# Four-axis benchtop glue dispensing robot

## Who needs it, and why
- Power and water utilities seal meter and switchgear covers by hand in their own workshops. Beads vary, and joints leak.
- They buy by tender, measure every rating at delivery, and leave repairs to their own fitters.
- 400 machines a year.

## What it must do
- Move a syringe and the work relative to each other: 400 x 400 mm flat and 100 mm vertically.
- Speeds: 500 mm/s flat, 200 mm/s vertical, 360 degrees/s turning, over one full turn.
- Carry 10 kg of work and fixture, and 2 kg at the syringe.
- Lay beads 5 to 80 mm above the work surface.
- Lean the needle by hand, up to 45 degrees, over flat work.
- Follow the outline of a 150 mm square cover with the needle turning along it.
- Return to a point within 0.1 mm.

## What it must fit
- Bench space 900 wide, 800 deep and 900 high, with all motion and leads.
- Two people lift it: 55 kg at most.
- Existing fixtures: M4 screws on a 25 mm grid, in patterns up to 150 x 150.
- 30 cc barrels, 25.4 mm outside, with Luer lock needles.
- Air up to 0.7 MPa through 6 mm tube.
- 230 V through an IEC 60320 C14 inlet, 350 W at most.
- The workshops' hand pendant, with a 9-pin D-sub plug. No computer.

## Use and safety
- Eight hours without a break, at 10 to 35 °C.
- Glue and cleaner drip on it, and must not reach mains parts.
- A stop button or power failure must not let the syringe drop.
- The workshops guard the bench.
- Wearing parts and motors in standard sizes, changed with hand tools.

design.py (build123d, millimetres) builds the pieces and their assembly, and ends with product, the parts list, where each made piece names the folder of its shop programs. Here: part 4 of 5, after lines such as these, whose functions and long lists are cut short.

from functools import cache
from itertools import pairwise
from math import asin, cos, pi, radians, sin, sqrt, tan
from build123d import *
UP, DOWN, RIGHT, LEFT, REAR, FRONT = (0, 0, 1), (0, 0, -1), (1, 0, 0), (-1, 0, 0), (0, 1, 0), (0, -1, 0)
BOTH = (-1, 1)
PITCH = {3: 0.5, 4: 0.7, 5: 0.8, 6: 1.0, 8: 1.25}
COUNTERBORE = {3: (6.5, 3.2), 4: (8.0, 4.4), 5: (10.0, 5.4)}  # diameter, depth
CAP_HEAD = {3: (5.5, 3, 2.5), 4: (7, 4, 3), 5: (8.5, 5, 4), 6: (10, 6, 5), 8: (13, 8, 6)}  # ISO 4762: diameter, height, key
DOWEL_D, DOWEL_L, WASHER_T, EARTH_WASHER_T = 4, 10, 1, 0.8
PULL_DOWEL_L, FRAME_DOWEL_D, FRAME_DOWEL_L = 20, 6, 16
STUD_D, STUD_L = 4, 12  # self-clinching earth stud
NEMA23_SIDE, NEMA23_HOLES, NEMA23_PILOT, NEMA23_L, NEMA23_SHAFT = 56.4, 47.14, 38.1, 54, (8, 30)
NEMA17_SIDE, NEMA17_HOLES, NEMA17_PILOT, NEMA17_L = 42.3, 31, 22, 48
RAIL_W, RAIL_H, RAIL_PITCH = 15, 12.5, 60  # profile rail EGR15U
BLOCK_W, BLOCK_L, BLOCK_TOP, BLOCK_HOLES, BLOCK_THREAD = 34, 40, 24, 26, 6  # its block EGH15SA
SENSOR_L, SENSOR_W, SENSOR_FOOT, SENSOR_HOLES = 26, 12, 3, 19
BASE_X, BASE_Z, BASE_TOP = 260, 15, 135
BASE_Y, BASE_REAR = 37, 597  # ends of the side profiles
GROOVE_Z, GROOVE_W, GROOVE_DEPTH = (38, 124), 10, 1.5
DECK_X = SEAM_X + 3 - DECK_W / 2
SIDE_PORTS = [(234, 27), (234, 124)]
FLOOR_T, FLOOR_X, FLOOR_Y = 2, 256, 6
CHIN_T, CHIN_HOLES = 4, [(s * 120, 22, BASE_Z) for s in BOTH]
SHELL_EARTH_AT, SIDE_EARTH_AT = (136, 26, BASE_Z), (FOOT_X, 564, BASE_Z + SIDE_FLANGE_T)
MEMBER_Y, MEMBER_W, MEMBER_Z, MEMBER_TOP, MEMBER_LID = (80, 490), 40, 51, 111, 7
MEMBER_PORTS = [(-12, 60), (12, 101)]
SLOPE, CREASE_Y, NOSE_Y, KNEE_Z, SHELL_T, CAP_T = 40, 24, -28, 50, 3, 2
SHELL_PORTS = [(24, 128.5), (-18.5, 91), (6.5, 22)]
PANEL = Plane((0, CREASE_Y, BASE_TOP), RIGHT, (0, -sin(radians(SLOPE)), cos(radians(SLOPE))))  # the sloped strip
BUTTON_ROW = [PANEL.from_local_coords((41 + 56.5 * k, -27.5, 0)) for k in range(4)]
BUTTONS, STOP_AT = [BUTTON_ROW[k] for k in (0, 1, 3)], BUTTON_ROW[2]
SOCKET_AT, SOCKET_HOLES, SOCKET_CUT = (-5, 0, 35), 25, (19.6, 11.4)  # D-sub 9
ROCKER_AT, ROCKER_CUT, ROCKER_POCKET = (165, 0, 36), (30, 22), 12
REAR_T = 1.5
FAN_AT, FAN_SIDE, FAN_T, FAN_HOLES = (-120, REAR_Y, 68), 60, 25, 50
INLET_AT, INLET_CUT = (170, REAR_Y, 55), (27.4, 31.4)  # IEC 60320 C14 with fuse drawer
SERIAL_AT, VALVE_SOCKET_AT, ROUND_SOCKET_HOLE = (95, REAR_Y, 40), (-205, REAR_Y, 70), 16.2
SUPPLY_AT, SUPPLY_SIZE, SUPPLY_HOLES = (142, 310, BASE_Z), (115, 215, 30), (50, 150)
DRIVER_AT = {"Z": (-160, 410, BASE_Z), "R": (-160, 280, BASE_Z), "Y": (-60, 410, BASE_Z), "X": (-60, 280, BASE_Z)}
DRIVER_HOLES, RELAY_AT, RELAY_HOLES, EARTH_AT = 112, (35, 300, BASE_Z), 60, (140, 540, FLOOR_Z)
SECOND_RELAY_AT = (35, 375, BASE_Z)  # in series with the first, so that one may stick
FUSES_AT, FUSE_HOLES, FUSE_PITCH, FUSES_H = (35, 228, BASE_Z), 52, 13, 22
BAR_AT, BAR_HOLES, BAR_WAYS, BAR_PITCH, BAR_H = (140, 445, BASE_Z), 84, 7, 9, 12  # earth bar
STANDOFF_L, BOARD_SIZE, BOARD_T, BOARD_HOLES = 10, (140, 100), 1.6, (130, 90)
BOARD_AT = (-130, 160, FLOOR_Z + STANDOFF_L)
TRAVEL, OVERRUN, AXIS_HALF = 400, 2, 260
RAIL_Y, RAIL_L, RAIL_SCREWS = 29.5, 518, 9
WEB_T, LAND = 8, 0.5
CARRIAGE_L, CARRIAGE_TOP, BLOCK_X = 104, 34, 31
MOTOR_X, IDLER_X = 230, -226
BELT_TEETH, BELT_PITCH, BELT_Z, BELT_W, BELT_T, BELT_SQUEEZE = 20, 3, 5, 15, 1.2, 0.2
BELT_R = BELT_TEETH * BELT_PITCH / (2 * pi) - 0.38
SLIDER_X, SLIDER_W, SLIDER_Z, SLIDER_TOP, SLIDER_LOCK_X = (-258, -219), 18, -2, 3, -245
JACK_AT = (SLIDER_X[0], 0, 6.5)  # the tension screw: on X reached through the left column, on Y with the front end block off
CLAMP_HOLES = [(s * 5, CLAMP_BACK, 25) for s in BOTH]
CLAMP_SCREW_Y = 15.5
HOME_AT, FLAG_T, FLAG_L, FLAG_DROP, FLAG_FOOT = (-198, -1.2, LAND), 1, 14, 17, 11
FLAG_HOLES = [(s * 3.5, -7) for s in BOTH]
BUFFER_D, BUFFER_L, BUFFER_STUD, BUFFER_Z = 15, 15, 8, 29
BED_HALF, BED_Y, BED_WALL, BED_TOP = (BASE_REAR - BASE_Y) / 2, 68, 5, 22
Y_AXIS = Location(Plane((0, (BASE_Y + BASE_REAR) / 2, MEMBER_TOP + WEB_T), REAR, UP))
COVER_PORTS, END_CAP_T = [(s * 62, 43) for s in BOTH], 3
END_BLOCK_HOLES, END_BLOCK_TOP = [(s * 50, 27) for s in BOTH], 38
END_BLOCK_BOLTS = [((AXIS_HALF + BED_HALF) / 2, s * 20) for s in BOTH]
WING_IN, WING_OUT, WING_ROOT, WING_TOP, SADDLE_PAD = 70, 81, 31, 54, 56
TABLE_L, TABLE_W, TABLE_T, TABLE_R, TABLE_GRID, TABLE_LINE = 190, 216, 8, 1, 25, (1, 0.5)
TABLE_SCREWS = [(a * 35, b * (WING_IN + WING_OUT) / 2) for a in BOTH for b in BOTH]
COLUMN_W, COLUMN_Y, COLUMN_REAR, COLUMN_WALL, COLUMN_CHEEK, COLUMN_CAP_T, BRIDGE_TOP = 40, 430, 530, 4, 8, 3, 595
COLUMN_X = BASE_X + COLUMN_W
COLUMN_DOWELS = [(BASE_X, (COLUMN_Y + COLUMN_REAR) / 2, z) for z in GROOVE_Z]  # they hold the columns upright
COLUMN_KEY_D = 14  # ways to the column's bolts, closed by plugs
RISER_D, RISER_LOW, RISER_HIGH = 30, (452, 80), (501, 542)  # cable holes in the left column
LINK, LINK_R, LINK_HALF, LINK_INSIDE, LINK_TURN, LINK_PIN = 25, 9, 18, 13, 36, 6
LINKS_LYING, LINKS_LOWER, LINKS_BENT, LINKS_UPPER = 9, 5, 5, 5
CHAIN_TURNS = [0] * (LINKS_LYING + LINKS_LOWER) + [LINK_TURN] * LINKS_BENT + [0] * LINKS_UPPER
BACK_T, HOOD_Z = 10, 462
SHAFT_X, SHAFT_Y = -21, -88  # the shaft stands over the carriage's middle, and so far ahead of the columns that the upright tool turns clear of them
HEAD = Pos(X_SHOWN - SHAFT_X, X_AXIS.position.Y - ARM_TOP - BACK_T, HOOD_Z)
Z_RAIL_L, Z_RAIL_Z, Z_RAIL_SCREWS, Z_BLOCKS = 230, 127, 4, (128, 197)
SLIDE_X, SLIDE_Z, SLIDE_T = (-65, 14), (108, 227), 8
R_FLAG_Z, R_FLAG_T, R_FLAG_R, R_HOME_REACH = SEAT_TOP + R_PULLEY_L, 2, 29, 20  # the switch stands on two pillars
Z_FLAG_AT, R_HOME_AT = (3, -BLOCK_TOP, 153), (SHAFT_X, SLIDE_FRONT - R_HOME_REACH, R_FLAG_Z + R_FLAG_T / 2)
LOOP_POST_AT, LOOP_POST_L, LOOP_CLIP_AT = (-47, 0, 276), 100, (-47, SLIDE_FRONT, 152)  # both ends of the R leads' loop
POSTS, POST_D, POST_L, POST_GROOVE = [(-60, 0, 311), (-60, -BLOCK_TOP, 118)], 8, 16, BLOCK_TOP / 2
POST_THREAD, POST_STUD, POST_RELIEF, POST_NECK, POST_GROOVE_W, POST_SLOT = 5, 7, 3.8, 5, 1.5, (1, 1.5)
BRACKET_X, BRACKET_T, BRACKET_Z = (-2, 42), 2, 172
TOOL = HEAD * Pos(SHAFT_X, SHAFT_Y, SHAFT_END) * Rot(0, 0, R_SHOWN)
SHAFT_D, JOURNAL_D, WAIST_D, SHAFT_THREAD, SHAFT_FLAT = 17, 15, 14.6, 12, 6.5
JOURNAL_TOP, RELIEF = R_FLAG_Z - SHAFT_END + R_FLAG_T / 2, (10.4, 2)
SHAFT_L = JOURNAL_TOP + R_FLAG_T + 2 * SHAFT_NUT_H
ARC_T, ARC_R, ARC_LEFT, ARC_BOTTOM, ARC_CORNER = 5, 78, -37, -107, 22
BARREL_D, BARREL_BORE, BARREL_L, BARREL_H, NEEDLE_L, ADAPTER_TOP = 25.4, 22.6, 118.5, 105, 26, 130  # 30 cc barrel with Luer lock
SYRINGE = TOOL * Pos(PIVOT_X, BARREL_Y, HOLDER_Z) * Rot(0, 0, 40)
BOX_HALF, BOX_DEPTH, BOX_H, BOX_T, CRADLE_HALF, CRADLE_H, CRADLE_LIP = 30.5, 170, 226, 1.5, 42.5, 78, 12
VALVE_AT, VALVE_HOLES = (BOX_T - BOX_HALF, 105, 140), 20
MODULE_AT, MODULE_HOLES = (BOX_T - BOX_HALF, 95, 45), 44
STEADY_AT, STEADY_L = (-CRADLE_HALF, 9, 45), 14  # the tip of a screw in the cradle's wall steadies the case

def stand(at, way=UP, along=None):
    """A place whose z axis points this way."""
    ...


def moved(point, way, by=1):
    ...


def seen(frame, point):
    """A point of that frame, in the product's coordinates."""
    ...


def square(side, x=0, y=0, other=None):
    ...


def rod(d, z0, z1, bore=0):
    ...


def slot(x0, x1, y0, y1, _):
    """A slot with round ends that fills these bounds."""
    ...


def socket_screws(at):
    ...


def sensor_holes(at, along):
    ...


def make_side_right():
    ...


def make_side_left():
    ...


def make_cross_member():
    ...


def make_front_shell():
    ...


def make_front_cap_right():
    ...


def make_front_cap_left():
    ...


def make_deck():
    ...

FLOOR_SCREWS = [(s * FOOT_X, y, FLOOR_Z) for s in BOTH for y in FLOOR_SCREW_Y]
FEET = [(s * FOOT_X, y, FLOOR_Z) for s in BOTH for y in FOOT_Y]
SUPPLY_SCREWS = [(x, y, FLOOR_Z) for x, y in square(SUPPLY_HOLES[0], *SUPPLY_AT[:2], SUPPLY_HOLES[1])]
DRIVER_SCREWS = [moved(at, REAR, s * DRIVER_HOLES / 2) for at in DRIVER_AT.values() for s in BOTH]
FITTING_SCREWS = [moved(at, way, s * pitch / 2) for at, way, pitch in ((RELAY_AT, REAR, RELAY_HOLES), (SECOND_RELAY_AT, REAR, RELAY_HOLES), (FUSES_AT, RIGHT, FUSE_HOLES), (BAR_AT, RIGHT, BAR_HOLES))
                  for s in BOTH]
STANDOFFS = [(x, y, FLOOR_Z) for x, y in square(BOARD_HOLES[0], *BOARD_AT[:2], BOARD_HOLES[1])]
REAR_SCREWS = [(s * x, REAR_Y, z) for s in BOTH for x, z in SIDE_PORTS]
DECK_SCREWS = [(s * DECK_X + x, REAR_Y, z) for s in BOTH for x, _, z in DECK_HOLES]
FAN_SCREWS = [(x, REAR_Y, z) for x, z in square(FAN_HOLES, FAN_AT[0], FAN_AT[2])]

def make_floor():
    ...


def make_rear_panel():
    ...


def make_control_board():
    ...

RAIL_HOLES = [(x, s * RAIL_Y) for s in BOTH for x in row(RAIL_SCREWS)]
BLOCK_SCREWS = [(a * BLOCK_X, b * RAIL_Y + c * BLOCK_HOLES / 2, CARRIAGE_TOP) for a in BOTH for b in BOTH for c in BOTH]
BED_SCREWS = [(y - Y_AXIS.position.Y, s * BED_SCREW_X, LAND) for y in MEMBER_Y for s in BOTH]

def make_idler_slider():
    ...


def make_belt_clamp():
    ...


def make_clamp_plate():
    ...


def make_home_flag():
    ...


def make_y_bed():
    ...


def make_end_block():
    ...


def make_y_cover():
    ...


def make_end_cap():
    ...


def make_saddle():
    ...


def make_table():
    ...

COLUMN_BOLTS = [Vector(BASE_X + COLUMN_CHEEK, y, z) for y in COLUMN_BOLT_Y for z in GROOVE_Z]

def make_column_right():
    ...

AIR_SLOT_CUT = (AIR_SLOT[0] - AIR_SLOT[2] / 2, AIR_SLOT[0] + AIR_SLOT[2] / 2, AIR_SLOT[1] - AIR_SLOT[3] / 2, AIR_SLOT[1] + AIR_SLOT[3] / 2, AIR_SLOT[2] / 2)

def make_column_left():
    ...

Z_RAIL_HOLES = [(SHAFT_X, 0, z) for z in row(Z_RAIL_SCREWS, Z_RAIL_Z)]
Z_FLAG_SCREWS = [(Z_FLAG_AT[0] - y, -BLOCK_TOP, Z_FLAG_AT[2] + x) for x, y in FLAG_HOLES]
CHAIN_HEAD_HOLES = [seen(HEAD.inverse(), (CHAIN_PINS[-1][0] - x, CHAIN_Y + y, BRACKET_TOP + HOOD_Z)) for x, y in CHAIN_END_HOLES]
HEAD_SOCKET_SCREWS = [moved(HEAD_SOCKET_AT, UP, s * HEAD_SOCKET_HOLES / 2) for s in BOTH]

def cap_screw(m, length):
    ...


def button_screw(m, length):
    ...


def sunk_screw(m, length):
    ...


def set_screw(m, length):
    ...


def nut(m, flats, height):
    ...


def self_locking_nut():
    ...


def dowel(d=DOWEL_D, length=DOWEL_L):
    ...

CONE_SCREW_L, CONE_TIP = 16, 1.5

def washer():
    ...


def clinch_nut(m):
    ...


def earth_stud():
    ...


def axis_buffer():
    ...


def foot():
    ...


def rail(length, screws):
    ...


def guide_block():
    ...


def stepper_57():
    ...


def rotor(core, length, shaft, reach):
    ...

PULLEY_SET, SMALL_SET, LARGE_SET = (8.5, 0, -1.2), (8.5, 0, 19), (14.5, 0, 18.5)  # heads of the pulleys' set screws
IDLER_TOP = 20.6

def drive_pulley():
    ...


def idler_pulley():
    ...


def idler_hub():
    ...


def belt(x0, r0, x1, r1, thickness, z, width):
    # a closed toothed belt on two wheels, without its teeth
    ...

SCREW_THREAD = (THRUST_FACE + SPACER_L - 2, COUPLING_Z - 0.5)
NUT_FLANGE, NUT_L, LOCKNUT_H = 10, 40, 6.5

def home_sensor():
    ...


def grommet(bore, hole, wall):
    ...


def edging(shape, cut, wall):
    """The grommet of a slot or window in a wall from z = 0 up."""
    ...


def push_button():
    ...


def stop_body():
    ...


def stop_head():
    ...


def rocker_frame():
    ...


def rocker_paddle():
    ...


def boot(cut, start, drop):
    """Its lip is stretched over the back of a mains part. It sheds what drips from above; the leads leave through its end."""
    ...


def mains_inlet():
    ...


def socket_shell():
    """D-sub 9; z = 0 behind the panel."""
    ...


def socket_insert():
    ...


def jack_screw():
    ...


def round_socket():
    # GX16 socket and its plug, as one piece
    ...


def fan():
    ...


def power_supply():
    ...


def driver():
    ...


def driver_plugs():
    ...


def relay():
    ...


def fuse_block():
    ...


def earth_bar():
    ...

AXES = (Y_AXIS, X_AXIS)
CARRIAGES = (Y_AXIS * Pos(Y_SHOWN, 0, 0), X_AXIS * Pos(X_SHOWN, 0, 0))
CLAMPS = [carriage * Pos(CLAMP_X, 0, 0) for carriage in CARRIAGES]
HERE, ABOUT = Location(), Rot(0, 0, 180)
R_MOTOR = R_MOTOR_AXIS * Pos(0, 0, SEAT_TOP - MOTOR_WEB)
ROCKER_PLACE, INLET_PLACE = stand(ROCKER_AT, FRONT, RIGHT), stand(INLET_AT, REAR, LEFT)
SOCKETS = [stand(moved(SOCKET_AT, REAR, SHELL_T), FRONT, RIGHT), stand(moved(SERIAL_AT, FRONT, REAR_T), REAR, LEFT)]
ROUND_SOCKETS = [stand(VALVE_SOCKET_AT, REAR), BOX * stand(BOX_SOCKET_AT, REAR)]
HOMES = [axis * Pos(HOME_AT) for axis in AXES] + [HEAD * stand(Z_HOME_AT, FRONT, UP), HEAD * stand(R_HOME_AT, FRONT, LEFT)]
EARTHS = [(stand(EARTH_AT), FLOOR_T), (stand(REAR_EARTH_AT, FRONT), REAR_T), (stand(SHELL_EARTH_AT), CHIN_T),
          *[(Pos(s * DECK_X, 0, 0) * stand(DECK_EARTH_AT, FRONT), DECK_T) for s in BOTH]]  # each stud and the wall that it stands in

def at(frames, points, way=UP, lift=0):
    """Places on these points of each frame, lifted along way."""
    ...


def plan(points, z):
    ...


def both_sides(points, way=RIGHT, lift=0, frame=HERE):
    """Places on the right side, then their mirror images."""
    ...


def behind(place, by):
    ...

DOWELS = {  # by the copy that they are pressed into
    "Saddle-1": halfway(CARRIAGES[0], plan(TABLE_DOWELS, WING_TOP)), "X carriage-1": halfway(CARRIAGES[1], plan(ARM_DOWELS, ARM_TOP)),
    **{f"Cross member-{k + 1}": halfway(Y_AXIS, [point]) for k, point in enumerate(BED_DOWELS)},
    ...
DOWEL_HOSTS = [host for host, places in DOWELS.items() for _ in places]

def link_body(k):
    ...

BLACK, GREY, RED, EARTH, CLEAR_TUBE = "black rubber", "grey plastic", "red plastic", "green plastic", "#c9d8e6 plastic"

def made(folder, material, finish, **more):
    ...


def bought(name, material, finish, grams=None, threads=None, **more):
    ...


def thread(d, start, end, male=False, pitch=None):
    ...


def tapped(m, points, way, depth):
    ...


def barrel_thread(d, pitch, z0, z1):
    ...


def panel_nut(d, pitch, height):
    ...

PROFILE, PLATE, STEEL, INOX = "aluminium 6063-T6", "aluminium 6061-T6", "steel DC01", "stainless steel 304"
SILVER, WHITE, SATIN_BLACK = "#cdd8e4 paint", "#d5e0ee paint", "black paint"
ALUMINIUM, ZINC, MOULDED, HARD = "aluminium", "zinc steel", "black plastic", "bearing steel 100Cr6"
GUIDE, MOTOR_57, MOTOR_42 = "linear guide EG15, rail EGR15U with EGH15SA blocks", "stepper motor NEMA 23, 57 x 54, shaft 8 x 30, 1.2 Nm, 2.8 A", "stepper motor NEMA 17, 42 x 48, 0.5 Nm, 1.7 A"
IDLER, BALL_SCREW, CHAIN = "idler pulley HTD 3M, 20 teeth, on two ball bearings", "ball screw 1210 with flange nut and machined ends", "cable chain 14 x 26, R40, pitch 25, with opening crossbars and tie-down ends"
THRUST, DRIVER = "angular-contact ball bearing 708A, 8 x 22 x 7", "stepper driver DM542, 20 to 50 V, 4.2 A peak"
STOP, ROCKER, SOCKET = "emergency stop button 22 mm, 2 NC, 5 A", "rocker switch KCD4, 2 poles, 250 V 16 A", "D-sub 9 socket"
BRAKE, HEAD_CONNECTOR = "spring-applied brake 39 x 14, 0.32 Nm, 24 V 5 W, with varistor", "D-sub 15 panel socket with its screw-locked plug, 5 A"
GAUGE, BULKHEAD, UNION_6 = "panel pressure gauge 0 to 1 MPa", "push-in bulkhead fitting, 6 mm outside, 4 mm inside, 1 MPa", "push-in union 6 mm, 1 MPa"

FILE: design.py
# Set screws, idler axles, spring posts and all screws on moving parts go in with medium threadlocker.
SCREWS = {  # name: standard, thread, length
    "Rail screw": ("ISO4762", 4, 14), "Block screw": ("ISO4762", 4, 10), "Motor screw": ("ISO4762", 4, 12), "Pulley set screw": ("ISO4026", 4, 5),
    "Idler axle": ("ISO7380", 5, 25), "Slider screw": ("ISO4762", 5, 12), "Tension screw": ("ISO4026", 4, 10), "Sensor screw": ("ISO7380", 3, 8),
    "Flag screw": ("ISO7380", 3, 6), "Clamp screw": ("ISO4762", 3, 16), "Clamp top screw": ("ISO10642", 4, 12), "Bed screw": ("ISO4762", 5, 16),
    "End block screw": ("ISO4762", 5, 40), "End cap screw": ("ISO7380", 4, 10), "Y cover screw": ("ISO7380", 3, 10), "Table screw": ("ISO4762", 5, 12),
    "Member screw": ("ISO10642", 6, 20), "Frame screw": ("ISO4762", 5, 12), "Shell screw": ("ISO7380", 4, 10), "Floor screw": ("ISO7380", 4, 10),
    "Rear screw": ("ISO7380", 5, 12), "Deck screw": ("ISO7380", 3, 6), "Fan screw": ("ISO7380", 4, 30), "Supply screw": ("ISO7380", 4, 6),
    "Driver screw": ("ISO4762", 4, 8), "Board screw": ("ISO7380", 3, 8), "Column bolt": ("ISO4762", 8, 20), "Beam bolt": ("ISO4762", 6, 25),
    "Column cap screw": ("ISO7380", 4, 10), "Beam cover screw": ("ISO7380", 3, 12), "Motor cover screw": ("ISO7380", 3, 6), "Head bolt": ("ISO4762", 5, 45),
    "Z block screw": ("ISO4762", 4, 12), "Seat screw": ("ISO4762", 4, 16), "Nut screw": ("ISO4762", 4, 20), "R motor screw": ("ISO4762", 4, 14),
    "Z motor screw": ("ISO4762", 3, 12), "Small set screw": ("ISO4026", 4, 5), "Large set screw": ("ISO4026", 5, 8), "Thrust screw": ("ISO4762", 5, 16),
    "Thrust cap screw": ("ISO4762", 3, 10), "Shelf screw": ("ISO4762", 4, 20), "Sole screw": ("ISO4762", 4, 20), "Hood screw": ("ISO4762", 5, 10),
    "Bracket screw": ("ISO4762", 4, 10), "Chain screw": ("ISO7380", 4, 8), "Hub bolt": ("ISO4762", 5, 30), "Hanger screw": ("ISO4762", 3, 10),
    "Arc screw": ("ISO4762", 4, 10), "Lock screw": ("ISO4762", 5, 12), "Holder screw": ("ISO4762", 4, 14), "Ring screw": ("ISO4762", 3, 16),
    "Rest screw": ("ISO4762", 3, 12), "Band screw": ("ISO4762", 4, 8), "Wing screw": ("ISO4762", 3, 6), "Lid screw": ("ISO7380", 3, 5),
    "Case screw": ("ISO7380", 3, 8), "Chin screw": ("ISO7380", 4, 6), "Earth screw": ("ISO4762", 4, 8), "Brake screw": ("ISO4762", 3, 20),
    "Loop clip screw": ("ISO7380", 4, 8), "Lead clip screw": ("ISO7380", 3, 8), "Steady screw": ("ISO7380", 3, STEADY_L),
}


def screw(name):
    standard, m, length = SCREWS[name]
    return {"ISO4762": cap_screw, "ISO7380": button_screw, "ISO10642": sunk_screw, "ISO4026": set_screw}[standard](m, length)


PIECES = {
    "Side right": made("side_right", PROFILE, ALUMINIUM), "Side left": made("side_left", PROFILE, ALUMINIUM),
    "Cross member": made("cross_member", PROFILE, ALUMINIUM), "Front shell": made("front_shell", PROFILE, ALUMINIUM),
    "Front cap right": made("front_cap_right", STEEL, "dark grey paint"), "Front cap left": made("front_cap_left", STEEL, "dark grey paint"),
    "Deck": made("deck", INOX, "stainless steel"), "Floor": made("floor", "galvanised steel DX51D", ZINC), "Rear panel": made("rear_panel", STEEL, SILVER),
    "Control board": made("control_board", "FR4", "green plastic"),
    "Y bed": made("y_bed", PROFILE, ALUMINIUM), "End block": made("end_block", PLATE, ALUMINIUM), "Y cover": made("y_cover", PROFILE, ALUMINIUM),
    "End cap": made("end_cap", "aluminium 5052-H32", ALUMINIUM), "Saddle": made("saddle", PLATE, ALUMINIUM), "Table": made("table", PLATE, ALUMINIUM),
    "Idler slider": made("idler_slider", "mild steel S235", "blackened steel"), "Belt clamp": made("belt_clamp", PLATE, ALUMINIUM),
    "Clamp plate": made("clamp_plate", PLATE, ALUMINIUM), "Home flag": made("home_flag", INOX, "stainless steel"),
    "Column right": made("column_right", PROFILE, ALUMINIUM), "Column left": made("column_left", PROFILE, ALUMINIUM),
    "Column cap": made("column_cap", "aluminium 5052-H32", ALUMINIUM), "Beam": made("beam", PROFILE, ALUMINIUM),
    "Beam cover": made("beam_cover", PROFILE, ALUMINIUM),
    "Motor cover": made("motor_cover", STEEL, SILVER), "X carriage": made("x_carriage", PLATE, ALUMINIUM),
    "Back plate": made("back_plate", PLATE, ALUMINIUM, threads=tapped(POST_THREAD, POSTS[:1], FRONT, BACK_T)), "Sole plate": made("sole_plate", PLATE, ALUMINIUM),
    "Thrust block": made("thrust_block", PLATE, ALUMINIUM), "Thrust cap": made("thrust_cap", "aluminium 5052-H32", ALUMINIUM),
    "Spacer": made("spacer", "stainless steel 303", "stainless steel"),
    "Motor shelf": made("motor_shelf", PLATE, ALUMINIUM), "Slide plate": made("slide_plate", PLATE, ALUMINIUM, threads=tapped(POST_THREAD, POSTS[1:], REAR, SLIDE_T)),
    "Lower seat": made("lower_seat", PLATE, ALUMINIUM), "Upper seat": made("upper_seat", PLATE, ALUMINIUM),
    "R shaft": made("r_shaft", "stainless steel 303", "stainless steel", threads=barrel_thread(SHAFT_THREAD, 1, JOURNAL_TOP + RELIEF[1], SHAFT_L)),
    "R flag": made("r_flag", INOX, "stainless steel"),
    "Spring post": made("spring_post", "stainless steel 303", "stainless steel",
                        threads=barrel_thread(POST_THREAD, PITCH[POST_THREAD], -POST_GROOVE_W, -POST_STUD)),
    "Spring": made("spring", "spring steel", "blackened steel"), "Hood": made("hood", STEEL, WHITE), "Hood top": made("hood_top", STEEL, WHITE),
    "Chain bracket": made("chain_bracket", STEEL, SATIN_BLACK),
    "Clamp block": made("clamp_block", PLATE, ALUMINIUM), "Hanger": made("hanger", PLATE, ALUMINIUM),
    "Arc plate": made("arc_plate", INOX, "chrome"), "Swing plate": made("swing_plate", PLATE, ALUMINIUM),
    "Holder plate": made("holder_plate", PLATE, ALUMINIUM),
    "Holder ring": made("holder_ring", PLATE, ALUMINIUM), "Holder rest": made("holder_rest", PLATE, ALUMINIUM),
    "Controller tray": made("controller_tray", STEEL, SATIN_BLACK), "Controller lid": made("controller_lid", STEEL, SATIN_BLACK),
    "Cradle": made("cradle", STEEL, SATIN_BLACK), "Column band": made("column_band", STEEL, SATIN_BLACK),

    **{name: {"bought": f"{standard} M{m}x{length}", "finish": "stainless steel"} for name, (standard, m, length) in SCREWS.items()},
    "Dowel": {"bought": f"ISO2338 {DOWEL_D}x{DOWEL_L}"}, "Frame dowel": {"bought": f"ISO2338 {FRAME_DOWEL_D}x{FRAME_DOWEL_L}"},
    "Pull dowel": {"bought": f"ISO2338 {DOWEL_D}x{PULL_DOWEL_L}"},  # its end stands out, so that it can be drawn
    "Foot nut": {"bought": "ISO4035 M8"}, "R motor nut": {"bought": "ISO4032 M4"},
    "Cone screw": bought(f"cone-point set screw ISO 4027 M6 x {CONE_SCREW_L}", INOX, "stainless steel", threads=barrel_thread(6, PITCH[6], 0, 2.25 - CONE_SCREW_L)),
    **{name: bought(f"hexagon pillar M{m} x {length}, male and female", "brass C360", "nickel",
                    threads=barrel_thread(m, PITCH[m], 0, -2 * m) + tapped(m, [(0, 0, length)], UP, 2 * m))
       for name, m, length in (("Sensor pillar", 3, R_HOME_REACH), ("Loop post", 4, LOOP_POST_L))},
    "Loop clip": bought("P-clip 9 for M4", "PA6", MOULDED), "Lead clip": bought("P-clip 3.2 for M3", "PA6", MOULDED),
    "Hole plug": bought(f"snap-in plug for a {COLUMN_KEY_D} hole", "LDPE", MOULDED),
    "Screw locknut": bought("bearing locknut M8x1 with its own locking screw", "steel C45", "blackened steel",
                            threads=[thread(8, (0, 0, 0), (0, 0, LOCKNUT_H), pitch=1)]),
    "Shaft locknut": {"bought": "ISO4035 M12x1"},  # the first takes up the play of the R bearings, the second jams it
    "Clinch nut M3": {"bought": "CLINCH M3"}, "Clinch nut M4": {"bought": "CLINCH M4"},  # these and the studs are of the hard type where the sheet is stainless
    "Wave washer": {"bought": "DIN137 M6"},
    "Lock washer": {"bought": "ISO7089 M5"}, "Slider washer": {"bought": "ISO7089 M5"}, "Standoff": {"bought": f"STANDOFF M3x{STANDOFF_L}"},
    "Earth stud": {"bought": f"STUD M{STUD_D}x{STUD_L}"}, "Earth nut": {"bought": "ISO4032 M4"}, "Mains earth nut": {"bought": "ISO10511 M4"},
    "Earth bar": bought(f"earth bar with {BAR_WAYS} screw terminals", "brass C360", "brass"),
    "Earth washer": {"bought": "ISO7089 M4"},  # each earth point has a ring lug on a toothed washer
    "R bearing inner": {"bought": "BEARING 6002"}, "R bearing outer": {"bought": "BEARING 6002"}, "Tail bearing inner": {"bought": "BEARING 626"},
    "Tail bearing outer": {"bought": "BEARING 626"},
    "Thrust bearing inner": bought(THRUST, HARD, "steel"), "Thrust bearing outer": bought(THRUST, HARD, "steel"),
    "Pivot screw": bought("shoulder screw 6 x 5.7, M5", INOX, "stainless steel", threads=barrel_thread(5, PITCH[5], -ARC_T, -12)),
    "Thumb screw": bought("knurled thumb screw DIN 464 M4 x 20", INOX, "stainless steel", threads=barrel_thread(4, PITCH[4], 0, -20)),
    "Buffer": bought("polyurethane buffer 15 x 15 with M4 stud, 85 N/mm", "TPU", BLACK, threads=barrel_thread(4, PITCH[4], 0, -BUFFER_STUD)),
    "Z buffer": bought("rubber buffer 8 x 6 with M3 stud", "rubber", BLACK, threads=barrel_thread(3, PITCH[3], 0, -5)),
    "Long buffer": bought("rubber buffer 8 x 22 with M3 stud", "rubber", BLACK, threads=barrel_thread(3, PITCH[3], 0, -5)),
    "Foot": bought("levelling foot 40, steel with rubber sole, M8", "mild steel S235", BLACK, 55, barrel_thread(8, PITCH[8], -5, 14)),
    "Rail": bought(GUIDE, HARD, "steel", 650), "Z rail": bought(GUIDE, HARD, "steel", 290),
    "Guide block": bought(GUIDE, HARD, "steel", 90, tapped(4, [(0, s * BLOCK_HOLES / 2, BLOCK_TOP) for s in BOTH], UP, BLOCK_THREAD)),
    "Motor 57": bought(MOTOR_57, STEEL, SATIN_BLACK, 500), "Rotor 57": bought(MOTOR_57, STEEL, "steel", 200),
    "Motor 42": bought(MOTOR_42, STEEL, SATIN_BLACK, 290, tapped(3, plan(square(NEMA17_HOLES), 0), UP, 5)), "Rotor 42": bought(MOTOR_42, STEEL, "steel", 80),
    "Drive pulley": bought("timing pulley HTD 3M, 20 teeth, bore 8", PLATE, ALUMINIUM, threads=[thread(4, (9, 0, PULLEY_SET[2]), (4, 0, PULLEY_SET[2]))]),
    "Idler pulley": bought(IDLER, PLATE, ALUMINIUM), "Idler hub": bought(IDLER, HARD, "steel"),
    "Axis belt": bought("timing belt HTD 972-3M-15, steel cords", "rubber", BLACK), "R belt": bought("timing belt 240-3GT-9", "rubber", BLACK),
    "Small pulley": bought("timing pulley 3GT, 16 teeth, bore 8", PLATE, ALUMINIUM, threads=[thread(4, (9, 0, SMALL_SET[2]), (4, 0, SMALL_SET[2]))]),
    "Large pulley": bought("timing pulley 3GT, 64 teeth, bore 15, without flanges", PLATE, ALUMINIUM,
                           threads=[thread(5, (15, 0, LARGE_SET[2]), (7.5, 0, LARGE_SET[2]))]),
    "Brake": bought(BRAKE, STEEL, ZINC, 90), "Brake hub": bought(BRAKE, "steel C45", "steel"),
    "Ball screw": bought(BALL_SCREW, HARD, "steel", threads=barrel_thread(8, 1, *SCREW_THREAD)), "Ball nut": bought(BALL_SCREW, HARD, "steel", 150),
    "Coupling": bought("clamp coupling 19 x 25, bores 6 and 5", PLATE, ALUMINIUM),
    "Home sensor": bought("slotted optical switch with socket, 5 mm slot, NPN, 24 V", "PC", MOULDED),
    "Chain link": bought(CHAIN, "PA6", MOULDED), "Chain foot": bought(CHAIN, "PA6", MOULDED), "Chain head": bought(CHAIN, "PA6", MOULDED),
    "Barrel": bought("syringe barrel 30 cc, Luer lock, 0.7 MPa", "PP", "clear"), "Piston": bought("syringe piston 30 cc", "HDPE", "white plastic"),
    "Glue": bought("resin adhesive, 12 ml", "resin", "white plastic", prop=True),
    "Needle": bought("dispensing needle 16 G, Luer lock", "PP", "light grey plastic"),
    "Adapter": bought("barrel adapter 30 cc, 0.7 MPa", "acetal (POM)", "#0f9a55 plastic"), "Adapter seal": {"bought": "ORING 19x2"},
    "Barrel ring": {"bought": "ORING 25x4"},  # a depth mark on the barrel; it seals nothing
    "Union": bought(UNION_6, "PBT-GF30", MOULDED), "Union collet": bought(UNION_6, "acetal (POM)", "#1f4fd0 plastic"),
    "Grommet": bought("grommet 6 for a 10 hole", "rubber", "light grey plastic"),
    "Shelf grommet": bought("grommet 11 for a 14 hole", "rubber", BLACK), "Column grommet": bought("oval grommet for a slot 13 x 44", "rubber", BLACK),
    "Riser grommet": bought("grommet 27 for a 30 hole", "rubber", BLACK), "Beam grommet": bought("edge grommet for a window 22 x 40", "rubber", BLACK),
    "Window grommet": bought("grommet 6 for a 10 hole in a thick wall", "rubber", BLACK),
    "Bulkhead": bought(BULKHEAD, "brass C360", "brass", threads=barrel_thread(14, 1, 0, -15)),
    "Bulkhead collet": bought(BULKHEAD, "acetal (POM)", "#1f4fd0 plastic"), "Bulkhead nut": panel_nut(14, 1, 3),
    "Push button": bought("metal push button 22 mm, 1 NO, 24 V", INOX, "stainless steel", 30, barrel_thread(22, 1, 0, -16)), "Button nut": panel_nut(22, 1, 3),
    "Stop body": bought(STOP, "PA6", "#d9b36a plastic", threads=barrel_thread(22, 1, 0, -16)), "Stop head": bought(STOP, "PC", "#c8141e plastic"),
    "Rocker frame": bought(ROCKER, "PA6 V0", MOULDED), "Rocker paddle": bought(ROCKER, "PC", "#b01018 plastic"),
    "Socket shell": bought(SOCKET, STEEL, "steel", 8, tapped(3, socket_screws((0, 0, 0)), UP, 3.5)),
    "Socket insert": bought(SOCKET, "PBT-GF30", "#1447b8 plastic"),
    "Jack screw": bought("D-sub jack screw M3 x 6", "brass C360", "nickel", threads=barrel_thread(3, PITCH[3], 0, -6)),
    "Round socket": bought("GX16 socket with plug, 3 poles, 5 A", "zinc", "nickel", 25, barrel_thread(16, 1, 0, -12)), "Socket nut": panel_nut(16, 1, 3),
    "Head socket": bought(HEAD_CONNECTOR, STEEL, "steel", 12), "Head plug": bought(HEAD_CONNECTOR, "ABS", GREY),
    "Rocker boot": bought("insulating boot for a rocker switch 30 x 22", "rubber", BLACK), "Inlet boot": bought("insulating boot for a fused inlet", "rubber", BLACK),
    "Fuse block": bought("fuse block 32 V with blade fuses 10 A, 3 A and 2 A", "PA6 V0", MOULDED, 45),
    "Mains inlet": bought("mains inlet IEC 60320 C14 with fuse T 4 A", "PA6 V0", MOULDED),
    "Fan": bought("fan 60 x 25, 24 V 2 W", "PBT-GF30", MOULDED, 55), "Fan nut": {"bought": "ISO4032 M4"},
    "Power supply": bought("enclosed power supply 215 x 115 x 30, 230 V to 24 V 14.6 A, short-circuit proof", "aluminium 5052-H32", ALUMINIUM, 760,
                           tapped(4, plan(square(SUPPLY_HOLES[0], other=SUPPLY_HOLES[1]), 0), DOWN, 5.5)),
    "Driver": bought(DRIVER, PLATE, SATIN_BLACK, 230), "Driver plugs": bought(DRIVER, "PA6", "green plastic"),
    "Stop relay": bought("power relay, coil 24 V, 2 NO 30 A, with a mirror contact", "PBT-GF30", MOULDED, 85),
    "Gauge": bought(GAUGE, INOX, "chrome", 70, barrel_thread(40, 1.5, 0, -24)), "Gauge dial": bought(GAUGE, "ABS", "white plastic"),
    "Gauge hand": bought(GAUGE, "ABS", MOULDED), "Gauge nut": panel_nut(40, 1.5, 4),
    "Regulator": bought("air pressure regulator 0.05 to 0.7 MPa", "aluminium A380", MOULDED, 160, barrel_thread(28, 1.5, -BOX_T, 8)),
    "Regulator nut": {**panel_nut(28, 1.5, 5), "material": "PA6", "finish": MOULDED},
    "Vacuum valve": bought("vacuum ejector with needle valve", PLATE, ALUMINIUM, threads=barrel_thread(10, 1, -BOX_T, 5)),
    "Vacuum nut": panel_nut(10, 1, 2.5), "Vacuum knob": bought("knob 20 for a 6 shaft", "ABS", MOULDED),
    "Potentiometer": bought("potentiometer 100 k", "zinc", "steel", 10, barrel_thread(7, 0.75, -BOX_T, 5)),
    "Potentiometer nut": panel_nut(7, 0.75, 2), "Timer knob": bought("knob 19 with scale, for a 6 shaft", "ABS", MOULDED),
    "Mode switch": bought("lit changeover rocker switch 24 V 3 A", "PC", "#18c9a4 plastic"),
    "Controller switch": bought("rocker switch 24 V 3 A", "PC", "#b01018 plastic"),
    "Solenoid valve": bought("solenoid valve 3/2, 24 V 4.8 W, 0.8 MPa", PLATE, ALUMINIUM, 130, tapped(3, [(0, 0, s * VALVE_HOLES / 2) for s in BOTH], LEFT, 8)),
    "Timer module": bought("timer module 24 V, 0.01 to 30 s", "ABS", "green plastic", 35, tapped(3, [(0, s * MODULE_HOLES / 2, 0) for s in BOTH], LEFT, 8)),
}


# ================================================================ order of assembly
def n(name, first=1, last=None):
    return [f"{name}-{k}" for k in range(first, (last or first) + 1)]


def nth(name, k, count=1):
    """The k-th set of so many copies, from 0."""
    return n(name, k * count + 1, (k + 1) * count)


def dowels(host):
    return [f"Dowel-{k}" for k, name in enumerate(DOWEL_HOSTS, 1) if name == host]


def toward(frame, way):
    return [round(v, 4) for v in seen(frame, way) - frame.position]


def put(copies, way=None, travel=40, frame=HERE):
    return {"put": copies, **({"from": toward(frame, way), "travel": travel} if way else {})}


def group(name, *steps):
    return {"group": name, "steps": list(steps)}


def wound(copies):
    return {"put": copies, "in_place": "wound"}


def belt_axis(k, name, bed):
    frame, carriage = AXES[k], ("Saddle", "X carriage")[k]
    return [
        group(f"{name} motor", put(nth("Motor 57", k) + nth("Rotor 57", k)), put(nth("Drive pulley", k), UP, 30, frame),
              put(nth("Pulley set screw", k), RIGHT, 30, frame)),
        group(f"{name} clamp", put(nth("Belt clamp", k)), put(nth("Clamp plate", k), FRONT, 20, frame), put(nth("Clamp screw", k, 2), REAR, 20, frame)),
        group(f"{name} carriage", put(n(carriage)), put(nth("Home flag", k), DOWN, 20, frame),
              put(nth("Flag screw", k, 2), DOWN, 25, frame), put(dowels(f"{carriage}-1"), UP, 15, frame)),
        group(f"{name} axis", put([bed]), put(nth("Rail", k, 2), UP, 30, frame), put(nth("Rail screw", k, 2 * RAIL_SCREWS), UP, 30, frame),
              put(nth("Guide block", k, 4), LEFT, 380, frame),
              put([f"@{name} motor"], DOWN, 90, frame), put(nth("Motor screw", k, 4), DOWN, 70, frame),
              put(nth("Idler slider", k), UP, 30, frame), put(nth("Idler pulley", k) + nth("Idler hub", k), UP, 30, frame),
              put(nth("Idler axle", k), UP, 30, frame), wound(nth("Axis belt", k)),
              put(nth("Slider washer", k), UP, 30, frame), put(nth("Slider screw", k), UP, 30, frame), put(nth("Tension screw", k), LEFT, 40, frame),
              put(nth("Home sensor", k), UP, 30, frame), put(nth("Sensor screw", k, 2), UP, 30, frame),
              put([f"@{name} clamp"], UP, 30, frame), put([f"@{name} carriage"], UP, 40, frame), put(nth("Block screw", k, 8), UP, 40, frame),
              put(nth("Clamp top screw", k), UP, 40, frame)),
    ]


def panel_part(copies, nuts, way, frame=HERE, travel=45):
    return [put(copies, way, travel, frame), put(nuts, tuple(-v for v in way), travel, frame)]


def d_socket(k, way):
    return [put(nth("Socket shell", k) + nth("Socket insert", k), tuple(-v for v in way), 40), put(nth("Jack screw", k, 2), way, 15)]


ORDER = [
    group("beam", put(n("Beam")), put(dowels("Beam-1")[:2], RIGHT, 10), put(dowels("Beam-1")[2:], LEFT, 10), put(n("Beam grommet"), UP, 10)),
    *belt_axis(0, "Y", "Y bed-1"), *belt_axis(1, "X", "@beam"),
    *[group(f"end block {k + 1}", put(nth("End block", k)), put(nth("Buffer", k), way, 25)) for k, way in enumerate((FRONT, REAR))],
    group("electrics", put(n("Floor")), put(n("Standoff", 1, 4) + n("Earth stud") + n("Clinch nut M4", 1, 16), DOWN, 15), put(n("Mains earth nut"), UP, 15),
          put(n("Power supply"), UP), put(n("Supply screw", 1, 4), DOWN, 15),
          *[put(nth("Driver", k) + nth("Driver plugs", k), UP) for k in range(4)], put(n("Stop relay", 1, 2) + n("Fuse block") + n("Earth bar"), UP),
          put(n("Driver screw", 1, 16), UP),
          put(n("Control board"), UP), put(n("Board screw", 1, 4), UP)),
    group("front", put(n("Front shell")), put(n("Earth stud", 3), DOWN, 15), put(n("Earth nut", 2), UP, 15),
          put(n("Push button", 1, 3), PANEL.z_dir, 35), put(n("Stop body") + n("Stop head"), PANEL.z_dir, 45),
          put(n("Button nut", 1, 4), -PANEL.z_dir, 60),
          put(n("Rocker frame") + n("Rocker paddle"), FRONT), put(n("Rocker boot"), REAR, 30), *d_socket(0, FRONT)),
    group("rear", put(n("Rear panel")), put(n("Earth stud", 2), REAR, 15), put(n("Earth nut"), FRONT, 15),
          put(n("Fan"), FRONT), put(n("Fan screw", 1, 4), REAR, 35), put(n("Fan nut", 1, 4), FRONT, 10), put(n("Mains inlet"), REAR),
          put(n("Inlet boot"), FRONT, 30), *d_socket(1, REAR), *panel_part(n("Round socket"), n("Socket nut"), REAR)),
    *[group(f"deck {k + 1}", put(nth("Deck", k)), put(nth("Clinch nut M3", k, 2), FRONT, 10), put(n("Earth stud", 4 + k), REAR, 15),
            put(n("Earth nut", 3 + k), FRONT, 15)) for k in range(2)],
    group("right column", put(n("Column right")), put(n("Buffer", 3), LEFT, 25)),
    group("left column", put(n("Column left")), put(n("Riser grommet", 1, 2), RIGHT, 12), put(n("Column grommet"), LEFT, 10), put(n("Buffer", 4), RIGHT, 25)),
    group("chain bracket", put(n("Chain bracket")), put(n("Clinch nut M4", 17, 18), DOWN, 10)),
    group("lid", put(n("Controller lid")), put(n("Clinch nut M3", 9, 10), UP, 10)),
    *[group(f"foot {k + 1}", put(nth("Foot", k)), put(nth("Foot nut", k), UP, 25)) for k in range(4)],
    group("upper seat", put(n("Upper seat")), put(dowels("Upper seat-1"), REAR, 10), put(n("R bearing inner", 2) + n("R bearing outer", 2), UP, 15),
          put(n("Motor 57", 3) + n("Rotor 57", 3), DOWN), put(n("R motor screw", 1, 4), DOWN, 70), put(n("R motor nut", 1, 4), UP, 15),
          put(n("Small pulley"), UP, 30), put(n("Small set screw"), RIGHT, 30)),
    group("lower seat", put(n("Lower seat")), put(dowels("Lower seat-1"), REAR, 10), put(n("R bearing inner") + n("R bearing outer"), DOWN, 15)),
    group("quill", put(n("Slide plate")), put(n("Guide block", 9, 10), REAR, 30), put(n("Z block screw", 1, 4), FRONT, 20),
          put(n("Loop clip", 2), FRONT, 15), put(n("Loop clip screw", 2), FRONT, 15), put(n("Sensor pillar", 1, 2), FRONT, 15),
          put(n("Home flag", 3), REAR, 25), put(n("Flag screw", 5, 6), REAR, 25),
          put(n("Spring post", 2), REAR, 30), put(n("Home sensor", 4), FRONT, 20), put(n("Sensor screw", 7, 8), FRONT, 20),
          put(["@lower seat"], FRONT), put(["@upper seat"], FRONT, 50),
          put(n("Seat screw", 1, 4), REAR, 45), put(n("Large pulley"), FRONT, 70), put(n("R shaft"), DOWN, 120),
          put(n("Large set screw"), RIGHT, 20, TOOL), put(n("R flag"), UP, 25),
          put(n("Shaft locknut"), UP, 25), put(n("Shaft locknut", 2), UP, 25), wound(n("R belt"))),
    group("thrust block", put(n("Thrust block")), put(dowels("Thrust block-1"), REAR, 10),
          *[put(nth("Thrust bearing inner", k) + nth("Thrust bearing outer", k), UP, 20) for k in range(2)],
          put(n("Thrust cap"), UP, 15), put(n("Thrust cap screw", 1, 2), UP, 15)),
    group("Z motor", put(n("Motor shelf")), put(n("Shelf grommet"), UP, 15), put(n("Motor 42") + n("Rotor 42"), UP, 30),
          put(n("Z motor screw", 1, 4) + n("Long buffer"), DOWN, 30), put(n("Coupling"), DOWN, 30)),
    group("sole", put(n("Sole plate")), put(n("Tail bearing inner") + n("Tail bearing outer"), UP, 15), put(n("Z buffer"), UP, 15),
          put(n("Brake") + n("Brake hub"), UP, 20), put(n("Brake screw", 1, 3), UP, 25)),
    group("head", put(n("Back plate")), put(dowels("Back plate-1"), FRONT, 10), put(n("Z rail"), FRONT, 20), put(n("Rail screw", 37, 40), FRONT, 20),
          put(n("Home sensor", 3), FRONT, 20), put(n("Sensor screw", 5, 6), FRONT, 20), put(n("Spring post"), FRONT, 20),
          put(n("Lead clip", 1, 2), FRONT, 10), put(n("Lead clip screw", 1, 2), FRONT, 15),
          put(["@thrust block"], FRONT, 20), put(n("Thrust screw", 1, 2), REAR, 25), put(["@quill"], DOWN, 220),
          put(n("Ball screw") + n("Ball nut"), DOWN, 320), put(n("Nut screw", 1, 4), DOWN, 220),
          put(n("Spacer"), UP, 30), put(n("Screw locknut"), UP, 30),
          put(["@sole"], DOWN, 90),  # an anvil backs the screw's free upper end while the tail bearing goes on
          put(n("Pull dowel"), REAR, 25), put(n("Sole screw", 1, 2), REAR, 25),
          put(["@Z motor"], UP, 90), put(n("Pull dowel", 2, 3), REAR, 25), put(n("Shelf screw", 1, 2), REAR, 25),
          put(n("Loop post"), FRONT, 15), put(n("Loop clip"), FRONT, 15), put(n("Loop clip screw"), FRONT, 15),
          put(n("Head socket"), REAR, 20), put(n("Jack screw", 5, 6), REAR, 15),
          put(n("Spring"), LEFT, 25), put(n("Window grommet"), REAR, 15), put(["@chain bracket"], REAR, 20), put(n("Bracket screw", 1, 2), REAR, 110)),
    group("hood", put(n("Hood")), put(n("Hood top"), UP, 85), put(n("Grommet"), LEFT, 10)),
    group("holder", put(n("Holder plate")), put(n("Holder ring"), UP, 15), put(n("Ring screw", 1, 2), UP, 20), put(n("Holder rest"), DOWN, 15),
          put(n("Rest screw", 1, 2), DOWN, 20),
          put(n("Swing plate"), REAR, 15, TOOL), put(n("Holder screw", 1, 2), FRONT, 70, TOOL), put(n("Thumb screw"), LEFT, 20, TOOL)),
    group("arc plate", put(n("Arc plate")), put(dowels("Arc plate-1"), REAR, 10, TOOL)),
    group("tool", put(n("Hanger")), put(n("Clamp block"), REAR, 15, TOOL), put(n("Hanger screw", 1, 4), FRONT, 15, TOOL),
          put(["@arc plate"], FRONT, 15, TOOL), put(n("Arc screw", 1, 2), FRONT, 15, TOOL),
          put(["@holder"], FRONT, 20, TOOL), put(n("Wave washer") + n("Lock washer"), REAR, 20, TOOL),
          put(n("Pivot screw") + n("Lock screw"), REAR, 20, TOOL)),
    group("adapter", put(n("Adapter")), {"put": n("Adapter seal"), "in_place": "opened"}),
    group("controller", put(n("Controller tray")), put(n("Clinch nut M3", 5, 8), LEFT, 10), put(n("Regulator"), REAR, 35), put(n("Regulator nut"), FRONT, 30),
          {"put": n("Vacuum valve") + n("Potentiometer"), "path": [[0, 30, 0], [70, 0, 0]]},
          put(n("Vacuum nut") + n("Potentiometer nut"), FRONT, 20), put(n("Vacuum knob") + n("Timer knob"), FRONT, 20),
          put(n("Mode switch") + n("Controller switch"), FRONT, 25),
          *panel_part(n("Gauge") + n("Gauge dial") + n("Gauge hand"), n("Gauge nut"), FRONT, travel=36),
          *panel_part(n("Bulkhead") + n("Bulkhead collet"), n("Bulkhead nut"), FRONT, travel=20),
          *panel_part(n("Bulkhead", 2) + n("Bulkhead collet", 2), n("Bulkhead nut", 2), REAR, travel=20),
          *panel_part(n("Round socket", 2), n("Socket nut", 2), REAR, travel=20),
          put(n("Solenoid valve") + n("Timer module"), RIGHT, 60), put(n("Case screw", 1, 4), LEFT, 15), put(["@lid"], RIGHT, 70),
          put(n("Lid screw", 1, 4), RIGHT, 15)),
    group("cradle", put(n("Cradle")), put(n("Clinch nut M3", 11, 14), LEFT, 10), put(n("Clinch nut M3", 15), RIGHT, 10), put(["@controller"], UP, 90),
          put(n("Lid screw", 5, 6), DOWN, 15), put(n("Steady screw"), LEFT, 15)),

    put(n("Side right")), put(n("Cross member", 1, 2), LEFT), put(n("Member screw", 1, 4), RIGHT, 25), put(n("Side left"), LEFT, 60),
    put(n("Member screw", 5, 8), LEFT, 25), put(dowels("Cross member-1") + dowels("Cross member-2"), UP, 15),
    put(n("Frame dowel", 1, 2), RIGHT, 20), put(n("Frame dowel", 3, 4), LEFT, 20),
    put(["@Y axis"], UP, 90), put(n("Bed screw", 1, 4), UP), put(["@end block 1"], UP), put(["@end block 2"], UP), put(n("End block screw", 1, 4), UP, 50),
    put(["@electrics"], DOWN), put(n("Floor screw", 1, 8), DOWN, 15), *[put([f"@foot {k + 1}"], DOWN, 20) for k in range(4)],
    put(n("Earth washer", 1, 2), UP, 15), put(n("Earth screw", 1, 2), UP, 15),
    put(n("Front cap right") + n("Front cap left"), FRONT), put(n("Frame screw", 1, 4), FRONT, 80), put(["@front"], FRONT, 80),
    put(n("Shell screw", 1, 3), RIGHT, 15), put(n("Shell screw", 4, 6), LEFT, 15),
    put(n("Chin screw", 1, 2), DOWN, 15),
    put(n("Y cover"), UP), put(n("End cap"), REAR, 15), put(n("End cap screw", 1, 2) + n("Y cover screw", 1, 2), REAR, 15), put(n("End cap", 2), FRONT, 15),
    put(n("End cap screw", 3, 4) + n("Y cover screw", 3, 4), FRONT, 15), put(n("Table"), UP, 15), put(n("Table screw", 1, 4), UP, 20),
    put(["@right column"], RIGHT, 30), put(n("Column bolt", 1, 4), RIGHT, 60), put(["@X axis"], LEFT, 30), put(n("Beam bolt", 1, 4), RIGHT, 65),
    put(["@left column"], LEFT, 30), put(n("Column bolt", 5, 8), LEFT, 60), put(n("Beam bolt", 5, 8), LEFT, 65),
    put(n("Hole plug", 1, 4), RIGHT, 10), put(n("Hole plug", 5, 8), LEFT, 10),
    put(n("Motor cover"), REAR, 10), put(n("Motor cover screw", 1, 4), REAR, 15), put(n("Beam cover"), FRONT, 25), put(n("Beam cover screw", 1, 4), FRONT, 15),
    put(["@head"], FRONT, 115), put(n("Head bolt", 1, 4), REAR, 130),
    # the links snap together, their cheeks sprung over the pins
    group("chain", put(n("Chain foot")), *[{"put": [link], "in_place": "opened"} for link in n("Chain link", 1, len(CHAIN_TURNS)) + n("Chain head")]),
    put(["@chain"], REAR, 60), put(n("Chain screw", 1, 4), UP, 25),
    put(n("Head plug"), REAR, 15),  # with its leads; only then are column and base closed
    put(n("Column cap", 1) + n("Column cap", 3), DOWN, 8), put(n("Column cap screw", 1, 4), DOWN, 12),
    put(n("Column cap", 2) + n("Column cap", 4), UP, 10), put(n("Column cap screw", 5, 8), UP, 15),
    put(["@deck 1"], REAR, 570), put(["@deck 2"], REAR, 570), put(["@rear"], REAR), put(n("Rear screw", 1, 4) + n("Deck screw", 1, 4), REAR, 15),
    put(["@hood"], UP, 330), put(n("Hood screw", 1, 4), RIGHT, 15), put(n("Hood screw", 5, 8), LEFT, 15),
    put(["@tool"], DOWN, 45), put(n("Cone screw"), LEFT, 25, TOOL), put(n("Hub bolt", 1, 2), REAR, 40, TOOL),
    group("syringe", put(n("Barrel")), {"put": n("Glue"), "in_place": "poured"}, put(n("Piston"), UP, 80), put(n("Barrel ring"), DOWN, 105),
          put(n("Needle"), DOWN, 15),
          put(["@adapter"], UP, 20) | {"turn": {"at": list(SYRINGE.position), "axis": list(UP), "angle": 90}}),
    put(["@syringe"], UP, 112), put(n("Union") + n("Union collet", 1, 2), LEFT, 30),
    put(["@cradle"], LEFT, 30), put(n("Column band"), RIGHT, 50), put(n("Band screw", 1, 4) + n("Wing screw", 1, 4), RIGHT, 50),
]


def chain_at(x):
    """The turns of the chain's joints with the head at x: its bend rolls on by half as much, and one joint in each run follows by itself."""
    start = LINKS_LYING + LINKS_LOWER + x / (2 * LINK)
    return {link_body(k): round(LINK_TURN * max(0, min(k + 1, start + LINKS_BENT) - max(k, start)) - CHAIN_TURNS[k], 2)
            for k in range(LINKS_LYING, len(CHAIN_TURNS)) if k not in (LINKS_LYING + LINKS_LOWER - 1, len(CHAIN_TURNS) - 3)}


def traverse(x0, x1, seconds, **others):
    """X from x0 to x1, a link at a time; others: (from, to) of the axes that move with it."""
    count = round(abs(x1 - x0) / (2 * LINK))
    shares = [(k + 1) / count for k in range(count)]
    return [{"move": {"X": x0 + (x1 - x0) * f, **chain_at(x0 + (x1 - x0) * f), **{name: a + (b - a) * f for name, (a, b) in others.items()}},
             "seconds": seconds / count, "steady": True} for f in shares]


NEEDLE_TIP, TABLE_FACE = seen(SYRINGE, (0, 0, -NEEDLE_L)), seen(CARRIAGES[0], (0, 0, WING_TOP + TABLE_T))
BEAD_GAP = 0.3
SHOW = [
    {"move": {"Y": 10, "Z": TABLE_FACE.Z + BEAD_GAP - NEEDLE_TIP.Z}, "seconds": 0.7},
    *traverse(0, -50, 0.4), {"move": {"Y": 120}, "seconds": 0.6}, *traverse(-50, 100, 0.8), {"move": {"Y": 10}, "seconds": 0.6}, *traverse(100, 0, 0.5),
    {"move": {"Z": 0, "R": 90}, "seconds": 0.7}, *traverse(0, -150, 0.8, Y=(10, 330), R=(90, -90)), *traverse(-150, 0, 0.9, Y=(330, 0), R=(-90, 0)),
]


def copies(piece, places):
    return [place * piece for place in places]


def joint(name, kind, on, frame, way=UP, **more):
    return {"name": name, "type": kind, "on": on, "moves": more.pop("moves", name), "at": list(frame.position), "axis": toward(frame, way), **more}


def joined(how, firsts, seconds):
    return [[a, b, how] for a, b in zip(firsts, seconds)]


if __name__ == "__main__":
    assembly = Compound(children=[
        # base
        HERE * make_side_right(),  # Side right-1
        HERE * make_side_left(),  # Side left-1
        *copies(make_cross_member(), [Pos(0, y, 0) for y in MEMBER_Y]),  # Cross member
        *copies(screw("Member screw"), both_sides([(BASE_X, y + dy, z) for y in MEMBER_Y for dy, z in MEMBER_PORTS])),  # Member screw
        HERE * make_front_shell(),  # Front shell-1
        HERE * make_front_cap_right(),  # Front cap right-1
        HERE * make_front_cap_left(),  # Front cap left-1
        *copies(screw("Frame screw"), both_sides([(x, BASE_Y, z) for x, z in SIDE_PORTS], FRONT, CAP_T)),  # Frame screw
        *copies(screw("Shell screw"), both_sides([(BASE_X, y, z) for y, z in SHELL_PORTS])),  # Shell screw
        *copies(make_deck(), [Pos(s * DECK_X, 0, 0) for s in BOTH]),  # Deck
        HERE * make_floor(),  # Floor-1
        *copies(screw("Floor screw"), at(HERE, FLOOR_SCREWS, DOWN)),  # Floor screw
        *copies(screw("Chin screw"), at(HERE, CHIN_HOLES, DOWN, FLOOR_T)),  # Chin screw
        *copies(foot(), at(HERE, FEET)),  # Foot
        *copies(nut(8, 13, 4), at(HERE, FEET, DOWN)),  # Foot nut
        HERE * make_rear_panel(),  # Rear panel-1
        *copies(screw("Rear screw"), at(HERE, REAR_SCREWS, REAR)),  # Rear screw
        *copies(screw("Deck screw"), at(HERE, DECK_SCREWS, REAR)),  # Deck screw
        # controls and electrics
        *copies(push_button(), at(HERE, BUTTONS, PANEL.z_dir)),  # Push button
        stand(STOP_AT, PANEL.z_dir) * stop_body(),  # Stop body-1
        stand(STOP_AT, PANEL.z_dir) * stop_head(),  # Stop head-1
        *copies(nut(22, 25, 3), at(HERE, BUTTON_ROW, -PANEL.z_dir, SHELL_T)),  # Button nut
        ROCKER_PLACE * rocker_frame(),  # Rocker frame-1
        ROCKER_PLACE * rocker_paddle(),  # Rocker paddle-1
        ROCKER_PLACE * boot(ROCKER_CUT, ROCKER_POCKET + 1, 5),  # Rocker boot-1
        *copies(socket_shell(), SOCKETS),  # Socket shell
        *copies(socket_insert(), SOCKETS),  # Socket insert
        *copies(jack_screw(), at(HERE, socket_screws(SOCKET_AT), FRONT) + at(HERE, socket_screws(SERIAL_AT), REAR) + at(HEAD, HEAD_SOCKET_SCREWS, REAR, 1)),  # Jack screw
        *copies(round_socket(), ROUND_SOCKETS),  # Round socket
        *copies(nut(16, 19, 3), [behind(place, wall) for place, wall in zip(ROUND_SOCKETS, (REAR_T, BOX_T))]),  # Socket nut
        INLET_PLACE * mains_inlet(),  # Mains inlet-1
        INLET_PLACE * boot(INLET_CUT, 9, 0),  # Inlet boot-1
        stand(moved(FAN_AT, FRONT, REAR_T), REAR, LEFT) * fan(),  # Fan-1
        *copies(screw("Fan screw"), at(HERE, FAN_SCREWS, REAR)),  # Fan screw
        *copies(nut(4, 7, 3.2), at(HERE, FAN_SCREWS, FRONT, REAR_T + FAN_T)),  # Fan nut
        Pos(SUPPLY_AT) * power_supply(),  # Power supply-1

        *copies(screw("Supply screw"), at(HERE, SUPPLY_SCREWS, DOWN)),  # Supply screw
        *copies(driver(), map(Pos, DRIVER_AT.values())),  # Driver
        *copies(driver_plugs(), map(Pos, DRIVER_AT.values())),  # Driver plugs
        *copies(relay(), map(Pos, (RELAY_AT, SECOND_RELAY_AT))),  # Stop relay
        Pos(FUSES_AT) * fuse_block(),  # Fuse block-1
        Pos(BAR_AT) * earth_bar(),  # Earth bar-1
        *copies(screw("Driver screw"), at(HERE, DRIVER_SCREWS, UP, 3) + at(HERE, FITTING_SCREWS, UP, 2)),  # Driver screw
        *copies(rod(4.2, 0, STANDOFF_L, 3), at(HERE, STANDOFFS)),  # Standoff
        Pos(BOARD_AT) * make_control_board(),  # Control board-1
        *copies(screw("Board screw"), at(HERE, STANDOFFS, UP, STANDOFF_L + BOARD_T)),  # Board screw
        *copies(earth_stud(), [place for place, _ in EARTHS]),  # Earth stud
        Pos(EARTH_AT) * Pos(0, 0, FLOOR_T) * self_locking_nut(),  # Mains earth nut-1
        *copies(nut(4, 7, 3.2), [place * Pos(0, 0, wall) for place, wall in EARTHS[1:]]),  # Earth nut
        *copies(rod(9, 0, EARTH_WASHER_T, 4.3), both_sides([SIDE_EARTH_AT], UP)),  # Earth washer
        *copies(screw("Earth screw"), both_sides([SIDE_EARTH_AT], UP, EARTH_WASHER_T)),  # Earth screw
        *copies(clinch_nut(4), at(HERE, DRIVER_SCREWS + FITTING_SCREWS, DOWN, FLOOR_T) + at(HEAD, CHAIN_HEAD_HOLES, DOWN, BRACKET_T)),  # Clinch nut M4
        # Y module and table
        Y_AXIS * make_y_bed(),  # Y bed-1
        *copies(screw("Bed screw"), at(Y_AXIS, BED_SCREWS)),  # Bed screw
        *copies(make_end_block(), [Y_AXIS, Y_AXIS * ABOUT]),  # End block
        *copies(screw("End block screw"), at([Y_AXIS, Y_AXIS * ABOUT], plan(END_BLOCK_BOLTS, END_BLOCK_TOP), UP, -COUNTERBORE[5][1])),  # End block screw
        Y_AXIS * make_y_cover(),  # Y cover-1
        *copies(make_end_cap(), [Y_AXIS, Y_AXIS * ABOUT]),  # End cap
        *copies(screw("End cap screw"), both_sides([(BED_HALF, y, z) for y, z in END_BLOCK_HOLES], RIGHT, END_CAP_T, Y_AXIS)),  # End cap screw
        *copies(screw("Y cover screw"), both_sides([(BED_HALF, y, z) for y, z in COVER_PORTS], RIGHT, END_CAP_T, Y_AXIS)),  # Y cover screw
        CARRIAGES[0] * make_saddle(),  # Saddle-1
        CARRIAGES[0] * make_table(),  # Table-1
        *copies(screw("Table screw"), at(CARRIAGES[0], plan(TABLE_SCREWS, WING_TOP + TABLE_T), UP, -COUNTERBORE[5][1])),  # Table screw
        *copies(dowel(), [place for places in DOWELS.values() for place in places]),  # Dowel
        # belt axes, Y before X; Z and R follow where they share a piece
        *copies(rail(RAIL_L, RAIL_SCREWS), [axis * Pos(0, s * RAIL_Y, 0) for axis in AXES for s in BOTH]),  # Rail
        *copies(screw("Rail screw"), at(AXES, plan(RAIL_HOLES, RAIL_H), UP, -5.3) + at(HEAD, Z_RAIL_HOLES, FRONT, RAIL_H - 5.3)),  # Rail screw
        *copies(guide_block(), [c * Pos(x, y, 0) for c in CARRIAGES for x, y in square(2 * BLOCK_X, other=2 * RAIL_Y)] + [HEAD * stand((SHAFT_X, 0, z), FRONT, UP) for z in Z_BLOCKS]),  # Guide block
        *copies(screw("Block screw"), at(CARRIAGES, BLOCK_SCREWS, UP, -COUNTERBORE[4][1])),  # Block screw
        *copies(stepper_57(), [axis * Pos(MOTOR_X, 0, -WEB_T) * Rot(0, 0, turn) for axis, turn in zip(AXES, (90, 0))] + [R_MOTOR * Rot(0, 0, -90)]),  # Motor 57
        *copies(rotor(35, NEMA23_L, *NEMA23_SHAFT), [axis * Pos(MOTOR_X, 0, -WEB_T) for axis in AXES] + [R_MOTOR]),  # Rotor 57
        *copies(screw("Motor screw"), at(AXES, plan(square(NEMA23_HOLES, MOTOR_X), -WEB_T), DOWN, 5)),  # Motor screw
        *copies(drive_pulley(), [axis * Pos(MOTOR_X, 0, 0) for axis in AXES]),  # Drive pulley
        *copies(screw("Pulley set screw"), at(AXES, [moved(PULLEY_SET, RIGHT, MOTOR_X)], RIGHT)),  # Pulley set screw
        *copies(make_idler_slider(), AXES),  # Idler slider
        *copies(washer(), at(AXES, [(SLIDER_LOCK_X, 0, SLIDER_TOP)])),  # Slider washer
        *copies(screw("Slider screw"), at(AXES, [(SLIDER_LOCK_X, 0, SLIDER_TOP)], UP, WASHER_T)),  # Slider screw
        *copies(screw("Tension screw"), at(AXES, [(SLIDER_LOCK_X - CAP_HEAD[5][0] / 2, 0, JACK_AT[2])], LEFT, 10)),  # Tension screw
        *copies(idler_pulley(), [axis * Pos(IDLER_X, 0, 0) for axis in AXES]),  # Idler pulley
        *copies(idler_hub(), [axis * Pos(IDLER_X, 0, 0) for axis in AXES]),  # Idler hub
        *copies(screw("Idler axle"), at(AXES, [(IDLER_X, 0, IDLER_TOP)])),  # Idler axle
        *copies(belt(IDLER_X, BELT_R, MOTOR_X, BELT_R, BELT_T, BELT_Z, BELT_W), AXES),  # Axis belt
        *copies(make_belt_clamp(), CLAMPS),  # Belt clamp
        *copies(make_clamp_plate(), CLAMPS),  # Clamp plate
        *copies(screw("Clamp screw"), at(CLAMPS, CLAMP_HOLES, REAR)),  # Clamp screw
        *copies(screw("Clamp top screw"), at(CLAMPS, [(0, CLAMP_SCREW_Y, CARRIAGE_TOP)])),  # Clamp top screw
        *copies(make_home_flag(), [c * Pos(0, HOME_AT[1], BLOCK_TOP) for c in CLAMPS] + [HEAD * stand(Z_FLAG_AT, FRONT, UP)]),  # Home flag
        *copies(screw("Flag screw"), at(CLAMPS, [(x, HOME_AT[1] + y, BLOCK_TOP) for x, y in FLAG_HOLES], DOWN, FLAG_T) + at(HEAD, Z_FLAG_SCREWS, REAR, FLAG_T)),  # Flag screw
        *copies(home_sensor(), HOMES),  # Home sensor
        *copies(screw("Sensor screw"), at(HOMES, sensor_holes((0, 0, SENSOR_FOOT), RIGHT))),  # Sensor screw
        *copies(axis_buffer(), [axis * stand((s * AXIS_HALF, 0, BUFFER_Z), (-s, 0, 0)) for axis in AXES for s in (1, -1)]),  # Buffer
        # bridge
        HERE * make_column_right(),  # Column right-1
        HERE * make_column_left(),  # Column left-1
        Location(Plane.YZ.offset(-COLUMN_X)) * edging(slot, AIR_SLOT_CUT, COLUMN_WALL),  # Column grommet-1
        *copies(grommet(RISER_D - 3, RISER_D, COLUMN_CHEEK), at(HERE, [(-BASE_X, *RISER_LOW), (-BASE_X, *RISER_HIGH)], RIGHT)),  # Riser grommet
        *copies(dowel(FRAME_DOWEL_D, FRAME_DOWEL_L), both_sides(COLUMN_DOWELS, RIGHT, -(FRAME_DOWEL_L + GROOVE_DEPTH) / 2)),  # Frame dowel
        *copies(screw("Column bolt"), both_sides(COLUMN_BOLTS)),  # Column bolt
